Subject: Compact air cylinder for small machine axes

Hello,

We make pneumatic components and want to add a compact double-acting air cylinder with 20 mm stroke (+1/0). Our customers build assembly machines and use such cylinders to push, stop, lift and clamp small parts. We plan 20,000 a year, at a factory cost below 12 euros without the air fittings.

Going out at 0.5 MPa it must lift 7 kg, which runs on a guide of its own, at up to 150 mm/s. With light tooling of about half a kilo it should reach 500 mm/s. The air is filtered but not oiled, at 0.06 to 0.7 MPa, and the rod must move smoothly at the lowest pressure. Proof pressure is 1.05 MPa, and the surroundings are at -10 to 60 °C.

Space is tight. With the rod in, the unit may be 85 mm long, 22 mm thick and 46 mm wide with its fittings, and weigh 110 g with them.

It must bolt on without brackets, to plates that are already drilled. These take a pair of M4 screws 7 mm behind the front face, 14 mm apart through the wide sides or 12 mm apart through the narrow ones, or two M4 screws 25 mm apart into either end. On the wide sides the heads must be sunk, because cylinders get stacked. The rod ends in an M5 thread with 11 mm usable, its tip 16 mm ahead of the front face when in. Air comes through M5 fittings and 4 x 2.5 mm tube. End positions are read by the 4 mm round magnetic switches that our customers stock.

We have our own machining, grinding, press, casting and moulding shops and an assembly line. Outside suppliers cover profiles, forgings, sintered parts, plating and heat treatment, seals, springs and standard hardware.

Please send us a design that we can tool up for.

Regards,
Product management, pneumatics

## Design

**What the load asks of the bore**

7 kg weighs 69 N. A cylinder moves a load smoothly at up to about 70% of its thrust, so I need 98 N at 0.5 MPa, or 196 mm².

| Bore | Thrust at 0.5 MPa | Verdict |
|---|---|---|
| 12 mm | 57 N | Can't lift 7 kg |
| 16 mm | 101 N | 68% loaded |
| 20 mm | 157 N | With 2 mm walls it is 24 mm thick; the limit is 22 |

I take 16 mm. At 0.7 MPa it pushes with 141 N. The moving load brings 0.08 J (7 kg at 150 mm/s) or 0.06 J (0.5 kg at 500 mm/s) to the end stop. I design the stops for 0.11 J, which I estimate as an 800 N knock at full pressure.

**A block that the screws can pass through**

| Body | Result |
|---|---|
| Hollow profile, two covers | The screw holes 14 mm apart come within 4.75 mm of the axis and cut into an 8 mm radius bore |
| Die casting | Pores can leak through thin walls, and the long switch grooves would need draft |
| Solid profile, blind bore | The screws pass through a solid front wall; one cover, one gasket |

The third wins. The extrusion die forms all four switch grooves, which saves milling them and helps the cost. The block is 60 x 32 x 20 mm. Its volume is about 22 cm³, so 60 g in aluminium; steel would weigh 175 g and break the mass limit alone.

The front wall is 15.5 mm thick and holds the rod seal, mounting holes and bush. Apart from the rod seal, everything inside enters from the rear. The length adds up as 15.5 wall + 20.4 travel + 17.1 piston ahead of the cover's inner face + 7 for cover and ring = 60 mm. The extra 0.4 mm of travel is meant to keep tolerances from shortening the stroke; their sum is still to be worked out.

**Getting air in without cutting the seal**

Each M5 port ends in a 1 mm drilling. The front one opens just behind the bore's floor. The rear one sits 1.3 mm behind its port's centre and opens into a 16.5 mm cover seat. The free piston seal is 16.4 mm across, so it passes that hole untouched, then enters the bore through a 30° cone. In use it stays about 1 mm ahead of the hole's edge even in a knock.

At 500 mm/s the air passes a drilling at 201 / 0.785 x 0.5 = 128 m/s, well below the speed of sound.

**Stopping the piston**

Air cushions would need a spear and seal of about 6 mm at each end: 76 mm becomes 88, over the limit. I use two equal urethane rings, 13 x 2.5 mm. A knock puts 800 N on 63 mm² of notched face, or 13 MPa, and should squeeze a ring by 0.4 to 0.6 mm. Metal meets only after 1.1 mm in front and 1.5 mm at the rear.

A seated ring could shut air out of the middle of the piston. That would leave 76 mm² and 4.6 N at 0.06 MPa, about what the seal needs to break away. Shallow notches in both faces let air through.

**Joining piston and rod**

A nut on the rod's tail would need a thread and a lock. Instead the piston carries a thin lip at each end, closed into a V groove of the rod. This serves the cost aim. One lip has 9.4 mm²; 800 N gives 85 MPa. The joint can't be undone.

The rod is 6 mm nominal, enough for a shoulder behind its M5 end. Its smallest section, 3.9 mm at the gasket groove, sees a nominal 800 / 11.9 = 67 MPa. Neither stress counts notches, repeated knocks or the 45° flanks spreading the lips. These must be worked out, and sample joints pulled apart, before tooling.

The rod runs in an oil-filled bush, and the piston's crown is the second support. With the rod out, 1 N sideways at the tip puts about 5 N on the bush: 60 mm of lever over 12 mm of spacing. Loads therefore need their own guide.

**Closing the rear**

Cover screws would compete with the grooves and M4 threads for the end face. A 17 x 1 snap ring needs neither. Proof pressure puts 214 mm² x 1.05 = 225 N on it, a knock 800 N. Allowing for the ring's gap, that is 43 MPa on the 0.4 mm groove shoulder.

**Reading the position**

A split ring magnet on the piston passes 2 mm from a centred switch. The 4.3 mm channels have 3 mm mouths, so a 4 mm switch slides in from the end and can't drop out through the mouth.

**Materials and processes at 20,000 a year**

| Piece | Material | Process | What it asks of the shape |
|---|---|---|---|
| Body | Aluminium 6063-T6 | Sawn from solid profile, machined, honed, hard anodised | Fits cut 0.03 mm over size for the coat |
| Head cover | Aluminium 6061-T6 | Turned, chromated | Fully round |
| Piston | Aluminium 6061-T6 | Turned, chromated, swaged on | Lips turned straight |
| Piston rod | Stainless 303 | Turned, flats milled, centreless ground, passivated | Largest diameter runs plain |
| Bumper, 2 | Urethane (TPU) | Injection moulded | Same part at both ends |
| Piston seal | Nitrile | Compression moulded | Flash kept off the sealing crown |
| Label | Polyester film | Die cut | Fits between grooves |

Bought: sintered bronze bush, rod seal, two O-rings, magnet, snap ring, M5 nut, elbows and washers. The elbows turn the tube within the width limit; a straight fitting would add the tube's bend. The cylinder itself has no wiring.

**Assembly and service**

Press in the bush and fold the rod seal into its groove. Put the gasket on the rod, swage the piston on, then fit magnet, seal and bumpers. Grease the bore and push this group in from the rear. Add cover and snap ring, then nut, label and elbows. Taking off the nut and the ring gives access to the piston seal and bumpers.

**Check against the brief**

| Target | Verdict |
|---|---|
| Lift 7 kg going out at 0.5 MPa | Met: 69 of 101 N |
| Stroke 20 +1/0 | 20.4 mm nominal; to be tested on finished units |
| 150 mm/s with 7 kg; 500 mm/s light | To be tested; the machine must throttle its exhaust |
| Smooth at 0.06 MPa | To be tested: 10 N available inward, about 5 N estimated for the piston seal |
| Proof 1.05 MPa | To be tested; the thinnest wall under pressure is 0.6 mm, between rod passage and narrow-side screw holes |
| -10 to 60 °C, unoiled air | To be tested; greased seals, oil-filled bush |
| 85 x 46 x 22 mm | Met: 76 x 41.7 x 20.1 mm |
| 110 g | Met by estimate: 95 g |
| Mounting, rod end, fittings | Met: M4 pairs 7 mm back, 14 and 12 mm apart, and 25 mm apart in both ends; 4 mm heads in 6.5 mm counterbores; M5 x 11 mm rod thread, tip 16 mm out; M5 ports, barbs for 4 x 2.5 mm tube |
| Switches | Fit met; switching to be tested |
| 12 euros | Not costed; profile, swaged joint and single cover serve it, but all pieces and assembly must still be priced |

Weak spots:

- Going in, thrust is only 86 N at 0.5 MPa. Lifting 7 kg that way takes more pressure; 0.7 MPa gives 121 N.
- The narrow-side screw holes leave 0.6 mm to the rod passage, and the snap ring groove leaves 0.7 mm to the switch grooves. Both walls must be calculated for proof pressure and knock before release.
- The rear M4 hole on the port side ends 0.9 mm from the port's thread, so its depth must be controlled.
- The barbs point toward the unlabelled wide side. A plate there must end near the port face, or the elbows be turned. In a stack they must be turned, or a tube meets the next elbow.
- The label is 0.1 mm thick, so the other wide side is the better seat.

design.py (build123d, millimetres) builds the pieces and their assembly, and ends with product, the parts list, where each made piece names the folder of its shop programs. Its other words: bodies: what moves as one, the first standing still; joins: how the copies of a body hold; joints: a tree, each at 0 in the pose drawn; flexible: thin and springy; stops: copies that meet at the end of a range; cables: drawn only; order: each copy with the way it comes from, and how far; show: about six seconds of the product at work; stands: false if it is held, hung or bolted down; mounted: what a wall, door or bench holds; set: formed after fitting; yearly: how many are made in a year; spec: the ratings, loads, sizes and flows of such a product; drives: what moves each axis; tools: tool points with their payload.

FILE: design.py
import math

from build123d import *


BORE = 16
STROKE = 20
STROKE_SPARE = 0.4  # the stroke holds +1/0, so the tolerances of bumpers, piston, cover and bore may not shorten it
TRAVEL = STROKE + STROKE_SPARE
WORKING_MPA, MOST_MPA, PROOF_MPA = 0.5, 0.7, 1.05
KNOCK_N = 800  # a load of 0.11 J run into a bumper at full pressure; an estimate
LEAD_IN = 0.3  # chamfer at mouths and ends that take another piece
COAT_UM, COAT_ALLOWANCE = 25, 0.03  # the hard coat closes a hole by 0.025, so the body's fits are cut over their finished sizes
TAP_LEAD, TAP_ROOM = 1.5, 1.5  # pitches: the lead of a form E bottoming tap below the full thread, and the hole below its tip

# Body: an extruded block; x runs from the front face, and the ports face +y
BODY_L, BODY_W, BODY_H = 60, 32, 20
CORNER_R = 0.4
CHANNEL_D, CHANNEL_MOUTH, CHANNEL_SINK = 4.3, 3, 2.4  # grooves for 4 mm round auto switches
CHANNEL_PITCH = 18
CHANNEL_LIP_R = 0.2
MOUNT_X, MOUNT_D = 7, 4.5  # clearance holes for M4, ISO 273 medium
MOUNT_PITCH = 14
CBORE_D, CBORE_DEPTH = 7.6, 6.5  # for ISO 4762 M4 heads
CROSS_PITCH = 12  # the pair through the narrow faces
END_PITCH = 25  # two tapped holes in each end
END_THREAD, END_THREAD_PITCH, END_THREAD_DEPTH = 4, 0.7, 6  # M4 x 0.7 and its full thread
END_TAP_DEPTH = END_THREAD_DEPTH + TAP_LEAD * END_THREAD_PITCH
END_DRILL_DEPTH = END_TAP_DEPTH + TAP_ROOM * END_THREAD_PITCH
THREAD_CHAMFER = 0.2

# Ports and air drillings
FRONT_PORT_X, REAR_PORT_X = 16.5, BODY_L - 11.5
PORT_STAGGER = 2
PORTS = [(FRONT_PORT_X, -PORT_STAGGER), (REAR_PORT_X, PORT_STAGGER)]
PORT_THREAD, PORT_PITCH, PORT_THREAD_DEPTH = 5, 0.8, 4.5  # M5 x 0.8 and its full thread, for miniature fittings with 4 long studs
PORT_TAP_DEPTH = PORT_THREAD_DEPTH + TAP_LEAD * PORT_PITCH
PORT_DRILL_DEPTH = PORT_TAP_DEPTH + TAP_ROOM * PORT_PITCH
AIR_D, AIR_DEPTH = 1, 9.2
AIR_OFFSET = 1.3
AIR_HOLES = [(FRONT_PORT_X, -PORT_STAGGER), (REAR_PORT_X + AIR_OFFSET, PORT_STAGGER)]

# Front wall
FRONT_WALL = 15.5
PASSAGE_D = 6.35  # reamed in line with bore and bush seat
GLAND_X, GLAND_W, GLAND_D = 2, 2.5, 9  # groove of the rod seal
BUSH_D, BUSH_L, BUSH_X = 8, 5, 9.2  # the seat is H7 with its coat
BUSH_PRESS, BUSH_CHAMFER = 0.03, 0.3  # s7 outside; its bore is sold E7 and closes to the H7 drawn as it is pressed in on a 6 m5 mandrel

# The cover's seat is wider than the free piston seal, which so passes the rear drilling untouched
COVER_SEAT_D, COVER_SEAT_X = 16.5, 49.2

# Rear mouth and snap ring, DIN 472 17 x 1
MOUTH_D, MOUTH_DEPTH, MOUTH_CONE = 17, 3.4, 30
RING_GROOVE_D, RING_GROOVE_W, RING_LAND = 17.8, 1.1, 1.3
RING_T, RING_BACK, RING_TIP = 1, 2.1, 1.1
RING_LUG_D, RING_EYE_D, RING_EYE_R, RING_HALF_GAP = 3.6, 1.7, 6.8, 28  # lugs 3.9 high, far enough apart to close it under the mouth's size
CONE_SLOPE = math.tan(math.radians(MOUTH_CONE))
CONE_L = (MOUTH_D - COVER_SEAT_D) / 2 / CONE_SLOPE
BORE_END_X = COVER_SEAT_X - (COVER_SEAT_D - BORE) / 2 / CONE_SLOPE
RING_X = BODY_L - RING_LAND - RING_T

# O-rings of 1 mm cord, squeezed by a fifth
CORD, CORD_GROOVE_W, CORD_GROOVE_DEPTH = 1, 1.4, 0.8
COVER_GASKET_BORE, PISTON_GASKET_BORE = 14.5, 3.8

# Head cover; z runs from its inner face
COVER_X, COVER_L = 53, 6
COVER_PLAY, COVER_FLOAT = 0.08, 0.2  # across its seat, and between cone and snap ring
COVER_D, FLANGE_D = COVER_SEAT_D - COVER_PLAY, MOUTH_D - COVER_PLAY
FLANGE_TOP = RING_X - COVER_X
FLANGE_FOOT = BODY_L - MOUTH_DEPTH - COVER_X + COVER_FLOAT - COVER_PLAY / 2 / CONE_SLOPE
COVER_LAND, COVER_CHAMFER = 1.5, 0.3
COVER_ROOT_D = COVER_SEAT_D - 2 * CORD_GROOVE_DEPTH
RECESS_D, RECESS_DEPTH = 14.4, 0.7  # seat of the rear bumper, with room for its bulge
POCKET_D, POCKET_DEPTH, POCKET_R = 8, 4.5, 1  # room for the rod's end
BOSS_D, BOSS_R = 8.6, 0.4  # inside the 8.8 that the closed snap ring leaves free

# Piston; z runs from the striking face of the front bumper
PISTON_X = FRONT_WALL + TRAVEL
PISTON_L = COVER_X + RECESS_DEPTH - PISTON_X
PISTON_D = BORE - 0.1
PISTON_BORE = 5.5
CROWN_FROM, CROWN_TO, CROWN_CHAMFER = 3, 13.3, 0.3
STEP_D, HUB_D = 14.4, 7.6
HUB_SINK = 0.5  # below the bumper's face, so that the front lip stays 1.1 off the bush
BEAD_GROOVE_D, BEAD_GROOVE_W = 7.1, 0.8
MAGNET_AT, MAGNET_PLAY = 4.2, 0.2
MAGNET_D, MAGNET_BORE, MAGNET_W, MAGNET_SPLIT = 15.5, 12, 4, 0.4  # split, so that it springs over the crown
SEAL_AT, SEAL_GROOVE_W, SEAL_ROOT_D = 9.8, 2, 11
# A lip at each end of the hub is swaged into a V groove of the rod; its section is 9.4 mm2, against 15.8 under the bead groove
LIP_D, LIP_TIP_D = 6.5, 5.7  # at its root, and at its tip as swaged

BUMPER_D, BUMPER_T, BUMPER_R = 13, 2.5, 0.2
BUMPER_CHAMFER = 0.5  # keeps its face off the mouth of the bush seat
BEAD_W = 0.6
VENT_W, VENT_DEPTH = 1, 0.3  # notches that let air past a seated bumper

# Piston rod; z runs from its tip
ROD_SIZE, ROD_PLAY = 6, 0.04
ROD_D = ROD_SIZE - ROD_PLAY
ROD_L, ROD_OUT = 72, 16  # its tail stays 1.5 off the cover, more than a bumper gives
SHANK_D = PISTON_BORE - ROD_PLAY  # from the front V groove on, whose taller flank is the shoulder that the piston stops on
ROD_THREAD, ROD_PITCH, ROD_THREAD_L, ROD_NOSE_L = 5, 0.8, 11, 12.5  # M5 x 0.8 rod end
TIP_CHAMFER, TAIL_CHAMFER = 0.5, 0.3
SHOULDER_CONE = 30  # leads the rod through its seal
SHOULDER_L = (ROD_D - ROD_THREAD) / 2 / math.tan(math.radians(SHOULDER_CONE))
FLATS_AF, FLATS_END, FLATS_RUNOUT_R = 5, 15, 3
VEE_W, VEE_ROOT_W = 1.4, 0.5
VEE_ROOT_D = PISTON_BORE - (VEE_W - VEE_ROOT_W)
PISTON_ON_ROD = ROD_OUT + PISTON_X
VEE_INSET = HUB_SINK - VEE_W / 2
VEES = [PISTON_ON_ROD + VEE_INSET, PISTON_ON_ROD + PISTON_L - VEE_INSET]
GASKET_ON_ROD = 65
ROD_ROOT_D = PISTON_BORE - 2 * CORD_GROOVE_DEPTH
NUT_AF, NUT_T, NUT_FROM_TIP = 8, 4, 5.5  # DIN 934 M5; it is jammed against the load that the user screws on

# Rod seal and piston seal, at their free sizes. The piston seal, of 60 Shore A, presses on the honed bore with 18 N;
# greased, it breaks away at about 5 N, half of what 0.06 MPa gives on the way in
CUP_H, CUP_HEEL_H, CUP_WEB = 2.2, 1.1, 1.1
CUP_HEEL_BORE, CUP_HEEL_D = 6.1, 8.9
CUP_LIP_BORE, CUP_LIP_D, CUP_LIP_T = 5.6, 9.3, 0.5
CUP_VEE_ROOT = 0.2
SEAL_W, SEAL_SQUEEZE, SEAL_FOOT_R = 1.6, 0.2, 0.3
SEAL_WAIST, SEAL_HOLLOW_R = 1.1, 0.4
SEAL_D = BORE + 2 * SEAL_SQUEEZE
SEAL_WAIST_D = (SEAL_ROOT_D + BORE) / 2

# Label
LABEL_L, LABEL_W, LABEL_R, LABEL_X = 20, 14, 1.5, 35
LABEL_T = 0.1

# Barbed elbows; z runs from the sealing face, and the barb points along +y
ELBOW_AF, ELBOW_FACE_D, ELBOW_RISE = 8, 7.8, 5
COLLAR_D, STUD_L, STUD_BORE = 7.5, 4, 2
BARB_REACH, BARB_CONE_L = 7.8, 2  # for 4 x 2.5 tube
BARB_NECK_D, BARB_D, BARB_TIP_D, BARB_BORE = 2.6, 3.2, 2.3, 1.6
WASHER_D, WASHER_T = 7.8, 0.7

AXIS_Z = BODY_H / 2
UP = (Align.CENTER, Align.CENTER, Align.MIN)
CORNER = (Align.MIN, Align.MIN)


def across_bore(x):
    """The plane square to the bore at x, looking toward the rear."""
    return Plane.YZ.offset(x)


def port_plane(x, z):
    """The mouth of a hole in the port face, its normal pointing out."""
    return Plane((x, BODY_W / 2, z), z_dir=(0, 1, 0))


def rims(part, d, *heights):
    """The circular edges of diameter d at the given z."""
    circles = part.edges().filter_by(GeomType.CIRCLE)
    return [e for e in circles if abs(2 * e.radius - d) < 1e-4 and any(abs(e.arc_center.Z - z) < 1e-4 for z in heights)]


def vee_half_width(d):
    """From the middle of a V groove of the rod to its 45 degree flank, at diameter d."""
    return (VEE_ROOT_W + d - VEE_ROOT_D) / 2


def body_profile():
    """The extruded section with its four switch grooves."""
    with BuildSketch() as profile:
        RectangleRounded(BODY_W, BODY_H, CORNER_R)
        with GridLocations(CHANNEL_PITCH, BODY_H - 2 * CHANNEL_SINK, 2, 2):
            Circle(CHANNEL_D / 2, mode=Mode.SUBTRACT)
        with GridLocations(CHANNEL_PITCH, BODY_H - CHANNEL_SINK, 2, 2):
            Rectangle(CHANNEL_MOUTH, CHANNEL_SINK, mode=Mode.SUBTRACT)
        lips = [v for v in profile.vertices() if abs(abs(abs(v.X) - CHANNEL_PITCH / 2) - CHANNEL_MOUTH / 2) < 1e-4]
        fillet(lips, CHANNEL_LIP_R)
    return profile.sketch


def make_body():
    with BuildPart() as body:
        extrude(Plane.YZ * body_profile(), amount=BODY_L)

        # Rod passage, bush seat, blind bore, cover seat and rear mouth
        with BuildSketch(Plane.XY):
            Polygon(
                (0, 0), (0, PASSAGE_D / 2 + LEAD_IN), (LEAD_IN, PASSAGE_D / 2),
                (BUSH_X, PASSAGE_D / 2), (BUSH_X, BUSH_D / 2),
                (FRONT_WALL - LEAD_IN, BUSH_D / 2), (FRONT_WALL, BUSH_D / 2 + LEAD_IN),
                (FRONT_WALL, BORE / 2), (BORE_END_X, BORE / 2),
                (COVER_SEAT_X, COVER_SEAT_D / 2), (BODY_L - MOUTH_DEPTH - CONE_L, COVER_SEAT_D / 2),
                (BODY_L - MOUTH_DEPTH, MOUTH_D / 2), (BODY_L - LEAD_IN, MOUTH_D / 2),
                (BODY_L, MOUTH_D / 2 + LEAD_IN), (BODY_L, 0),
                align=None,
            )
        revolve(axis=Axis.X, mode=Mode.SUBTRACT)

        # Grooves of the rod seal and the snap ring
        with BuildSketch(across_bore(GLAND_X)):
            Circle(GLAND_D / 2)
        extrude(amount=GLAND_W, mode=Mode.SUBTRACT)
        with BuildSketch(across_bore(BODY_L - RING_LAND)):
            Circle(RING_GROOVE_D / 2)
        extrude(amount=-RING_GROOVE_W, mode=Mode.SUBTRACT)

        # Mounting holes through the wide faces, counterbored from both sides
        for side in (1, -1):
            with Locations(Plane((MOUNT_X, 0, side * BODY_H / 2), x_dir=(1, 0, 0), z_dir=(0, 0, side))):
                with GridLocations(0, MOUNT_PITCH, 1, 2):
                    Hole(CBORE_D / 2, CBORE_DEPTH)
            with Locations(Plane((MOUNT_X, 0, side * (BODY_H / 2 - CBORE_DEPTH)), x_dir=(1, 0, 0), z_dir=(0, 0, side))):
                with GridLocations(0, MOUNT_PITCH, 1, 2):
                    CounterSinkHole(MOUNT_D / 2, MOUNT_D / 2 + LEAD_IN, BODY_H / 2, 90)

        # Mounting holes through the narrow faces
        with Locations(*[port_plane(MOUNT_X, side * CROSS_PITCH / 2) for side in (1, -1)]):
            Hole(MOUNT_D / 2)

        # Tapped holes in both ends
        for x, out in ((0, -1), (BODY_L, 1)):
            with Locations(*[Plane((x, side * END_PITCH / 2, 0), z_dir=(out, 0, 0)) for side in (1, -1)]):
                CounterSinkHole(END_THREAD / 2, END_THREAD / 2 + THREAD_CHAMFER, END_THREAD_DEPTH, 90)
                Hole((END_THREAD - END_THREAD_PITCH) / 2, END_DRILL_DEPTH)

        # Ports and their air drillings
        with Locations(*[port_plane(x, z) for x, z in PORTS]):
            CounterSinkHole(PORT_THREAD / 2, PORT_THREAD / 2 + THREAD_CHAMFER, PORT_THREAD_DEPTH, 90)
            Hole((PORT_THREAD - PORT_PITCH) / 2, PORT_DRILL_DEPTH)
        with Locations(*[port_plane(x, z) for x, z in AIR_HOLES]):
            Hole(AIR_D / 2, AIR_DEPTH)
    return body.part


def make_head_cover():
    with BuildPart() as cover:
        with BuildSketch(Plane.XZ):
            Polygon(
                (0, 0), (COVER_D / 2, 0),
                (COVER_D / 2, FLANGE_FOOT - CONE_L), (FLANGE_D / 2, FLANGE_FOOT),
                (FLANGE_D / 2, FLANGE_TOP), (BOSS_D / 2, FLANGE_TOP),
                (BOSS_D / 2, COVER_L), (0, COVER_L),
                align=None,
            )
            # Bumper recess, pocket for the rod's end and O-ring groove
            Rectangle(RECESS_D / 2, RECESS_DEPTH, align=CORNER, mode=Mode.SUBTRACT)
            Rectangle(POCKET_D / 2, POCKET_DEPTH, align=CORNER, mode=Mode.SUBTRACT)
            with Locations((COVER_ROOT_D / 2, COVER_LAND)):
                Rectangle(CORD, CORD_GROOVE_W, align=CORNER, mode=Mode.SUBTRACT)
        revolve(axis=Axis.Z)
        fillet(rims(cover, POCKET_D, POCKET_DEPTH), POCKET_R)
        fillet(rims(cover, BOSS_D, FLANGE_TOP), BOSS_R)
        chamfer(rims(cover, COVER_D, 0) + rims(cover, BOSS_D, COVER_L), COVER_CHAMFER)
    return cover.part


def piston_section():
    """Half section of the piston, without its lips."""
    with BuildSketch() as section:
        for d, start, end in ((HUB_D, HUB_SINK, PISTON_L - HUB_SINK), (STEP_D, BUMPER_T, PISTON_L - BUMPER_T), (PISTON_D, CROWN_FROM, CROWN_TO)):
            with Locations((PISTON_BORE / 2, start)):
                Rectangle((d - PISTON_BORE) / 2, end - start, align=CORNER)
        chamfer(section.vertices().group_by(Axis.X)[-1], CROWN_CHAMFER)
        # Grooves of the magnet, the seal and the bumpers' beads
        with Locations((MAGNET_BORE / 2, MAGNET_AT)):
            Rectangle(BORE, MAGNET_W + MAGNET_PLAY, align=CORNER, mode=Mode.SUBTRACT)
        with Locations((SEAL_ROOT_D / 2, SEAL_AT)):
            Rectangle(BORE, SEAL_GROOVE_W, align=CORNER, mode=Mode.SUBTRACT)
        with Locations(*[(BEAD_GROOVE_D / 2, z) for z in (BUMPER_T / 2, PISTON_L - BUMPER_T / 2)]):
            Rectangle(BORE, BEAD_GROOVE_W, align=(Align.MIN, Align.CENTER), mode=Mode.SUBTRACT)
    return section.sketch


def make_piston():
    with BuildPart() as piston:
        revolve(Plane.XZ * piston_section(), axis=Axis.Z)
        # Both lips as swaged
        with BuildSketch(Plane.XZ):
            for end, inward in ((0, 1), (PISTON_L, -1)):
                vee = end + inward * VEE_INSET
                Polygon(
                    (LIP_D / 2, end + inward * HUB_SINK), (LIP_TIP_D / 2, vee - inward * vee_half_width(LIP_TIP_D)),
                    (VEE_ROOT_D / 2, vee - inward * VEE_ROOT_W / 2), (VEE_ROOT_D / 2, vee + inward * VEE_ROOT_W / 2),
                    (PISTON_BORE / 2, end + inward * HUB_SINK),
                    align=None,
                )
        revolve(axis=Axis.Z)
    return piston.part


def make_piston_rod():
    with BuildPart() as rod:
        with BuildSketch(Plane.XZ):
            Polygon(
                (0, 0), (ROD_THREAD / 2, 0), (ROD_THREAD / 2, ROD_NOSE_L),
                (ROD_D / 2, ROD_NOSE_L + SHOULDER_L), (ROD_D / 2, VEES[0]),
                (SHANK_D / 2, VEES[0]), (SHANK_D / 2, ROD_L), (0, ROD_L),
                align=None,
            )
            # V grooves for the piston's lips, and the gasket's groove between them
            for vee in VEES:
                Polygon(
                    (ROD_SIZE / 2, vee - vee_half_width(ROD_SIZE)), (ROD_SIZE / 2, vee + vee_half_width(ROD_SIZE)),
                    (VEE_ROOT_D / 2, vee + VEE_ROOT_W / 2), (VEE_ROOT_D / 2, vee - VEE_ROOT_W / 2),
                    align=None, mode=Mode.SUBTRACT,
                )
            with Locations((ROD_ROOT_D / 2, GASKET_ON_ROD)):
                Rectangle(CORD, CORD_GROOVE_W, align=(Align.MIN, Align.CENTER), mode=Mode.SUBTRACT)
        revolve(axis=Axis.Z)
        chamfer(rims(rod, ROD_THREAD, 0), TIP_CHAMFER)
        chamfer(rims(rod, SHANK_D, ROD_L), TAIL_CHAMFER)
        # Spanner flats; their run-out lifts the seal's lip at assembly, and in use they stay ahead of it
        cutter = FLATS_END - ROD_NOSE_L + 2 * FLATS_RUNOUT_R
        with BuildSketch(Plane.YZ):
            with Locations(*[(side * (FLATS_AF + cutter) / 2, (ROD_NOSE_L + FLATS_END) / 2) for side in (1, -1)]):
                RectangleRounded(cutter, cutter, FLATS_RUNOUT_R)
        extrude(amount=ROD_SIZE, both=True, mode=Mode.SUBTRACT)
    return rod.part


def make_bushing():
    with BuildPart() as bush:
        with BuildSketch():
            Circle((BUSH_D + BUSH_PRESS) / 2)
            Circle(ROD_SIZE / 2, mode=Mode.SUBTRACT)
        extrude(amount=BUSH_L)
        chamfer(bush.edges().filter_by(GeomType.CIRCLE), BUSH_CHAMFER)
    return bush.part


def make_bumper():
    with BuildPart() as bumper:
        with BuildSketch():
            Circle(BUMPER_D / 2)
            Circle(HUB_D / 2, mode=Mode.SUBTRACT)
        extrude(amount=BUMPER_T / 2, both=True)
        fillet(rims(bumper, BUMPER_D, -BUMPER_T / 2, BUMPER_T / 2), BUMPER_R)
        chamfer(rims(bumper, HUB_D, -BUMPER_T / 2, BUMPER_T / 2), BUMPER_CHAMFER)
        # Bead that holds it on the hub
        with BuildSketch():
            Circle(HUB_D / 2)
            Circle(BEAD_GROOVE_D / 2, mode=Mode.SUBTRACT)
        extrude(amount=BEAD_W / 2, both=True)
        # Vent notches, crosswise on the two faces, so that it fits either way round
        for side, turn in ((1, 45), (-1, -45)):
            with BuildSketch(Plane.XY.offset(side * BUMPER_T / 2)):
                Rectangle(BORE, VENT_W, rotation=turn)
            extrude(amount=-side * VENT_DEPTH, mode=Mode.SUBTRACT)
    return bumper.part


def make_rod_seal():
    middle = (CUP_HEEL_BORE + CUP_HEEL_D) / 4
    with BuildPart() as cup:
        with BuildSketch(Plane.XZ):
            Polygon(
                (CUP_HEEL_BORE / 2, 0), (CUP_HEEL_D / 2, 0), (CUP_HEEL_D / 2, CUP_HEEL_H),
                (CUP_LIP_D / 2, CUP_H), (CUP_LIP_D / 2 - CUP_LIP_T, CUP_H),
                (middle + CUP_VEE_ROOT / 2, CUP_WEB), (middle - CUP_VEE_ROOT / 2, CUP_WEB),
                (CUP_LIP_BORE / 2 + CUP_LIP_T, CUP_H), (CUP_LIP_BORE / 2, CUP_H), (CUP_HEEL_BORE / 2, CUP_HEEL_H),
                align=None,
            )
        revolve(axis=Axis.Z)
    return cup.part


def make_piston_seal():
    crown = (SEAL_D - SEAL_W) / 2
    with BuildPart() as seal:
        with BuildSketch(Plane.XZ) as section:
            with Locations((SEAL_ROOT_D / 2, 0)):
                Rectangle(crown - SEAL_ROOT_D / 2, SEAL_W, align=(Align.MIN, Align.CENTER))
            fillet(section.vertices().group_by(Axis.X)[0], SEAL_FOOT_R)
            with Locations((crown, 0)):
                Circle(SEAL_W / 2)
            # Hollows that hold grease
            with Locations(*[(SEAL_WAIST_D / 2, side * (SEAL_WAIST / 2 + SEAL_HOLLOW_R)) for side in (1, -1)]):
                Circle(SEAL_HOLLOW_R, mode=Mode.SUBTRACT)
        revolve(axis=Axis.Z)
    return seal.part


def make_piston_gasket():
    with BuildPart() as gasket:
        Torus((PISTON_GASKET_BORE + CORD) / 2, CORD / 2)
    return gasket.part


def make_cover_gasket():
    with BuildPart() as gasket:
        Torus((COVER_GASKET_BORE + CORD) / 2, CORD / 2)
    return gasket.part


def make_magnet():
    with BuildPart() as magnet:
        with BuildSketch():
            Circle(MAGNET_D / 2)
            Circle(MAGNET_BORE / 2, mode=Mode.SUBTRACT)
            Rectangle(MAGNET_D, MAGNET_SPLIT, align=(Align.MIN, Align.CENTER), mode=Mode.SUBTRACT)
        extrude(amount=MAGNET_W)
    return magnet.part


def make_snap_ring():
    eyes = dict(radius=RING_EYE_R, count=2, start_angle=-RING_HALF_GAP, angular_range=2 * RING_HALF_GAP, endpoint=True)
    gap = RING_GROOVE_D * math.tan(math.radians(RING_HALF_GAP))
    with BuildPart() as ring:
        with BuildSketch():
            Circle(RING_GROOVE_D / 2)
            with Locations(((RING_BACK - RING_TIP) / 2, 0)):
                Circle((RING_GROOVE_D - RING_BACK - RING_TIP) / 2, mode=Mode.SUBTRACT)
            Polygon((0, 0), (RING_GROOVE_D, -gap), (RING_GROOVE_D, gap), align=None, mode=Mode.SUBTRACT)
            # Lugs with their eyes for the pliers
            with PolarLocations(**eyes):
                Circle(RING_LUG_D / 2)
                Circle(RING_EYE_D / 2, mode=Mode.SUBTRACT)
        extrude(amount=RING_T)
    return ring.part


def make_rod_nut():
    drop = NUT_AF / 4 * math.tan(math.radians(30))
    with BuildPart() as nut:
        with BuildSketch():
            RegularPolygon(NUT_AF / 2, 6, major_radius=False)
        extrude(amount=NUT_T)
        with BuildSketch(Plane.XZ):
            Polygon(
                (ROD_THREAD / 2, 0), (NUT_AF / 2, 0), (0.75 * NUT_AF, drop),
                (0.75 * NUT_AF, NUT_T - drop), (NUT_AF / 2, NUT_T), (ROD_THREAD / 2, NUT_T),
                align=None,
            )
        revolve(axis=Axis.Z, mode=Mode.INTERSECT)
    return nut.part


def make_label():
    with BuildPart() as label:
        with BuildSketch():
            RectangleRounded(LABEL_L, LABEL_W, LABEL_R)
        extrude(amount=LABEL_T)
    return label.part


def make_elbow():
    with BuildPart() as elbow:
        # Square block with ball-turned corners
        with Locations((0, 0, ELBOW_RISE)):
            Box(ELBOW_AF, ELBOW_AF, ELBOW_AF)
            Sphere(math.hypot(ELBOW_AF, ELBOW_FACE_D) / 2, mode=Mode.INTERSECT)
        # Collar and stud
        Cylinder(COLLAR_D / 2, ELBOW_RISE, align=UP)
        with Locations((0, 0, -STUD_L)):
            Cylinder(PORT_THREAD / 2, STUD_L, align=UP)
        chamfer(rims(elbow, PORT_THREAD, -STUD_L), LEAD_IN)
        # Barb
        with BuildSketch(Plane.XY.offset(ELBOW_RISE)):
            Polygon(
                (0, 0), (BARB_NECK_D / 2, 0), (BARB_NECK_D / 2, BARB_REACH - BARB_CONE_L),
                (BARB_D / 2, BARB_REACH - BARB_CONE_L), (BARB_TIP_D / 2, BARB_REACH), (0, BARB_REACH),
                align=None,
            )
        revolve(axis=Axis((0, 0, ELBOW_RISE), (0, 1, 0)))
        # Air passage
        with Locations(Plane((0, 0, -STUD_L), z_dir=(0, 0, -1))):
            Hole(STUD_BORE / 2, STUD_L + ELBOW_RISE + STUD_BORE / 2)
        with Locations(Plane((0, BARB_REACH, ELBOW_RISE), z_dir=(0, 1, 0))):
            Hole(BARB_BORE / 2, BARB_REACH)
    return elbow.part


def make_sealing_washer():
    with BuildPart() as washer:
        with BuildSketch():
            Circle(WASHER_D / 2)
            Circle(PORT_THREAD / 2, mode=Mode.SUBTRACT)
        extrude(amount=WASHER_T)
    return washer.part


def on_axis(x):
    """Places a round piece on the bore's axis at x, its z toward the rear."""
    return Pos(0, 0, AXIS_Z) * across_bore(x).location


def on_port(x, z, lift):
    """Places a piece over a port, its z outward and its y downward."""
    return Pos(x, BODY_W / 2 + lift, AXIS_Z + z) * Rot(-90, 0, 0)


if __name__ == "__main__":
    bumper, elbow, washer = make_bumper(), make_elbow(), make_sealing_washer()
    assembly = Compound(children=[
        Pos(0, 0, AXIS_Z) * make_body(),  # Body-1
        on_axis(BUSH_X) * make_bushing(),  # Bushing-1
        on_axis(GLAND_X) * make_rod_seal(),  # Rod seal-1
        on_axis(COVER_X) * make_head_cover(),  # Head cover-1
        on_axis(COVER_X + COVER_LAND + CORD_GROOVE_W / 2) * make_cover_gasket(),  # Cover gasket-1
        on_axis(RING_X) * make_snap_ring(),  # Snap ring-1
        on_axis(-ROD_OUT) * make_piston_rod(),  # Piston rod-1
        on_axis(GASKET_ON_ROD - ROD_OUT) * make_piston_gasket(),  # Piston gasket-1
        on_axis(PISTON_X) * make_piston(),  # Piston-1
        on_axis(PISTON_X + MAGNET_AT + MAGNET_PLAY / 2) * make_magnet(),  # Magnet-1
        on_axis(PISTON_X + SEAL_AT + SEAL_GROOVE_W / 2) * make_piston_seal(),  # Piston seal-1
        on_axis(PISTON_X + BUMPER_T / 2) * bumper,  # Bumper-1
        on_axis(PISTON_X + PISTON_L - BUMPER_T / 2) * bumper,  # Bumper-2
        on_axis(NUT_FROM_TIP - ROD_OUT) * make_rod_nut(),  # Rod nut-1
        Pos(LABEL_X, 0, BODY_H) * make_label(),  # Label-1
        *[on_port(x, z, 0) * washer for x, z in PORTS],  # Sealing washer
        *[on_port(x, z, WASHER_T) * elbow for x, z in PORTS],  # Elbow
    ])

PUSH_AREA = math.pi / 4 * BORE**2
ROD_TIP = [-ROD_OUT, 0, AXIS_Z]
BARB_MOUTHS = [[x, BODY_W / 2 + WASHER_T + ELBOW_RISE, AXIS_Z + z - BARB_REACH + 0.5] for x, z in PORTS]
CHAMBERS = [[x, BORE / 2 - 1, AXIS_Z] for x in (FRONT_WALL + 1, COVER_X - 1)]
FRONT, REAR, PORT_SIDE = [-1, 0, 0], [1, 0, 0], [0, 1, 0]

product = {
    "name": "Free-mount air cylinder, 16 bore x 20 stroke, double acting, with piston magnet",
    "yearly": 20000,
    "pieces": {
        "Body": {"folder": "body", "material": "aluminium 6063-T6", "finish": "aluminium"},
        "Head cover": {"folder": "head_cover", "material": "aluminium 6061-T6", "finish": "aluminium"},
        "Piston": {"folder": "piston", "material": "aluminium 6061-T6", "finish": "aluminium", "set": True},
        "Piston rod": {
            "folder": "piston_rod", "material": "stainless steel 303", "finish": "stainless steel",
            "threads": [{"male": True, "d": ROD_THREAD, "pitch": ROD_PITCH, "from": [0, 0, 0], "to": [0, 0, ROD_THREAD_L]}],
        },
        "Bumper": {"folder": "bumper", "material": "TPU", "finish": "#d8b36a plastic"},
        "Piston seal": {"folder": "piston_seal", "material": "rubber NBR", "finish": "black rubber"},
        "Label": {"folder": "label", "material": "PET", "finish": "#dcd8d0 plastic"},
        "Bushing": {"bought": f"oil-filled sintered bronze bush {ROD_SIZE} x {BUSH_D} x {BUSH_L}", "material": "sintered bronze", "finish": "bronze", "grams": 0.7},
        "Rod seal": {"bought": f"pneumatic U-cup rod seal {ROD_SIZE} x {GLAND_D} x {CUP_H}, NBR 75", "material": "rubber NBR", "finish": "black rubber", "grams": 0.08},
        "Piston gasket": {"bought": f"ORING {PISTON_GASKET_BORE}x{CORD}", "material": "rubber NBR", "finish": "black rubber"},
        "Cover gasket": {"bought": f"ORING {COVER_GASKET_BORE}x{CORD}", "material": "rubber NBR", "finish": "black rubber"},
        "Magnet": {
            "bought": f"split ring magnet {MAGNET_D} x {MAGNET_BORE} x {MAGNET_W}, rubber-bonded ferrite, magnetised axially",
            "material": "rubber NBR", "finish": "#4a3f3a rubber", "grams": 1.05,  # nitrile filled with ferrite powder
        },
        "Snap ring": {
            "bought": f"internal circlip DIN 472 {MOUTH_D} x {RING_T}, phosphated",
            "material": "spring steel", "finish": "blackened steel", "flexible": True, "grams": 0.7,
        },
        "Rod nut": {
            "bought": "hexagon nut DIN 934 M5, nickel plated", "material": "cold-heading steel C10C", "finish": "nickel", "grams": 1.1,
            "threads": [{"male": False, "d": ROD_THREAD, "pitch": ROD_PITCH, "from": [0, 0, 0], "to": [0, 0, NUT_T]}],
        },
        "Elbow": {
            "bought": "barbed elbow fitting M5 for 4 x 2.5 tube, nickel-plated brass, 1 MPa",
            "material": "brass C360", "finish": "nickel", "grams": 5,
            "threads": [{"male": True, "d": PORT_THREAD, "pitch": PORT_PITCH, "from": [0, 0, 0], "to": [0, 0, -STUD_L]}],
        },
        "Sealing washer": {"bought": "sealing washer for M5 fittings, nylon", "material": "PA6", "finish": "white plastic", "grams": 0.02},
    },
    "bodies": {
        "barrel": ["Body-1"],
        "rod": ["Piston rod-1", "Piston gasket-1", "Piston-1", "Magnet-1", "Piston seal-1", "Bumper-1", "Bumper-2", "Rod nut-1"],
    },
    "joins": [
        ["Bushing-1", "Body-1", "press"],
        ["Snap ring-1", "Body-1", "snap"],
        ["Piston-1", "Piston rod-1", "stake"],
        ["Label-1", "Body-1", "glue"],  # by its own adhesive
    ],
    # The round rod also spins freely in its bush; nothing drives that turn, and only the slide is listed
    "joints": [{"name": "stroke", "type": "slide", "on": "barrel", "moves": "rod", "at": [BUSH_X + BUSH_L / 2, 0, AXIS_Z], "axis": FRONT, "range": [0, TRAVEL]}],
    "stops": [
        {"joint": "stroke", "at": 0, "between": ["Bumper-2", "Head cover-1"]},
        {"joint": "stroke", "at": TRAVEL, "between": ["Bumper-1", "Body-1"]},
    ],
    # The ratings are those of the outward stroke; inward, the rod's area leaves 86 N and 121 N
    "drives": [{"joint": "stroke", "by": ["Body-1", "Piston-1"], "rated": round(PUSH_AREA * WORKING_MPA), "peak": round(PUSH_AREA * MOST_MPA), "speed": 500, "brake": False}],
    # The payload rides on a guide of its own. The outward stroke lifts it with 68% of its thrust at 0.5 MPa; to lift it inward takes 0.7 MPa (57%).
    # Speed and payload don't go together: the machine's exhaust throttles keep to the bumpers' 0.11 J, which is 7 kg at 170 mm/s or 0.85 kg at 500.
    "tools": [{"on": "Piston rod-1", "at": ROD_TIP, "payload_kg": 7}],
    # Supply: air at 0.06 to 0.7 MPa from the machine's five-port valve, whose stop circuit vents it.
    # Rear elbow, rear drilling, head chamber: the rod goes out. Front elbow, front drilling, rod chamber: it comes in.
    "cables": [],
    # Bore, rod and all four seals take a film of lithium soap grease as they go in.
    "order": [
        {"put": ["Body-1"]},
        {"put": ["Bushing-1"], "from": REAR, "travel": BODY_L},
        {"put": ["Rod seal-1"], "from": FRONT, "travel": 10},  # an insertion tool folds it through the passage and lets it open in its groove
        {"group": "piston", "steps": [
            {"put": ["Piston rod-1"]},
            {"put": ["Piston gasket-1"], "from": REAR, "travel": 12},
            {"put": ["Piston-1"], "from": REAR, "travel": 30},  # home to the shoulder; then jaws close radially on both lips, so that the hub takes no thrust
            {"put": ["Magnet-1"], "from": FRONT, "travel": 65},  # it is spread at its split to pass the crown
            {"put": ["Piston seal-1"], "from": REAR, "travel": 15},
            {"put": ["Bumper-1"], "from": FRONT, "travel": 60},
            {"put": ["Bumper-2"], "from": REAR, "travel": 10},
        ]},
        {"put": ["@piston"], "from": REAR, "travel": 80},
        {"group": "cover", "steps": [
            {"put": ["Head cover-1"]},
            {"put": ["Cover gasket-1"], "from": FRONT, "travel": 6},
        ]},
        {"put": ["@cover"], "from": REAR, "travel": 12},
        {"put": ["Snap ring-1"], "from": REAR, "travel": 8},  # closed with pliers
        {"put": ["Rod nut-1"], "from": FRONT, "travel": 14},
        {"put": ["Label-1"], "from": [0, 0, 1], "travel": 5},
        {"put": ["Sealing washer-1", "Sealing washer-2"], "from": PORT_SIDE, "travel": 5},
        {"put": ["Elbow-1", "Elbow-2"], "from": PORT_SIDE, "travel": 8},
    ],
    "show": [
        {"move": {"stroke": TRAVEL}, "seconds": 1.5},
        {"move": {"stroke": TRAVEL}, "seconds": 0.6},
        {"move": {"stroke": 0}, "seconds": 1.5},
        {"move": {"stroke": TRAVEL}, "seconds": 0.4},
        {"move": {"stroke": TRAVEL}, "seconds": 0.4},
        {"move": {"stroke": 0}, "seconds": 0.4},
        {"move": {"stroke": TRAVEL}, "seconds": 0.4},
        {"move": {"stroke": TRAVEL}, "seconds": 0.4},
        {"move": {"stroke": 0}, "seconds": 0.4},
    ],
    "stands": False,  # it works bolted to its machine, by a face that leaves the elbows' barbs free
    "mounted": ["Body-1"],
    "spec": {
        "size": [BODY_L + ROD_OUT, BODY_W + WASHER_T + ELBOW_RISE + ELBOW_AF / 2, BODY_H],
        "grams": 95,
        "mates": [["Body-1", "M5"], ["Body-1", "M4"], ["Piston rod-1", "M5"]],
        "work": [{"drive": "stroke", "by": "fluid", "out": "stroke", "travel": STROKE, "newtons": 70, "rated": round(PUSH_AREA * WORKING_MPA)}],
        "loads": [
            {"in": "Body-1", "bar": 10 * PROOF_MPA},
            {"on": "Head cover-1", "newtons": KNOCK_N, "way": REAR},
            {"on": "Piston rod-1", "newtons": KNOCK_N, "way": REAR},
            {"joint": "stroke", "newtons": round(PUSH_AREA * MOST_MPA)},
        ],
        "flows": [{"of": "air", "bar": 10 * MOST_MPA, "in": mouth, "out": chamber, "bore": AIR_D} for mouth, chamber in zip(BARB_MOUTHS, CHAMBERS)],
    },
}
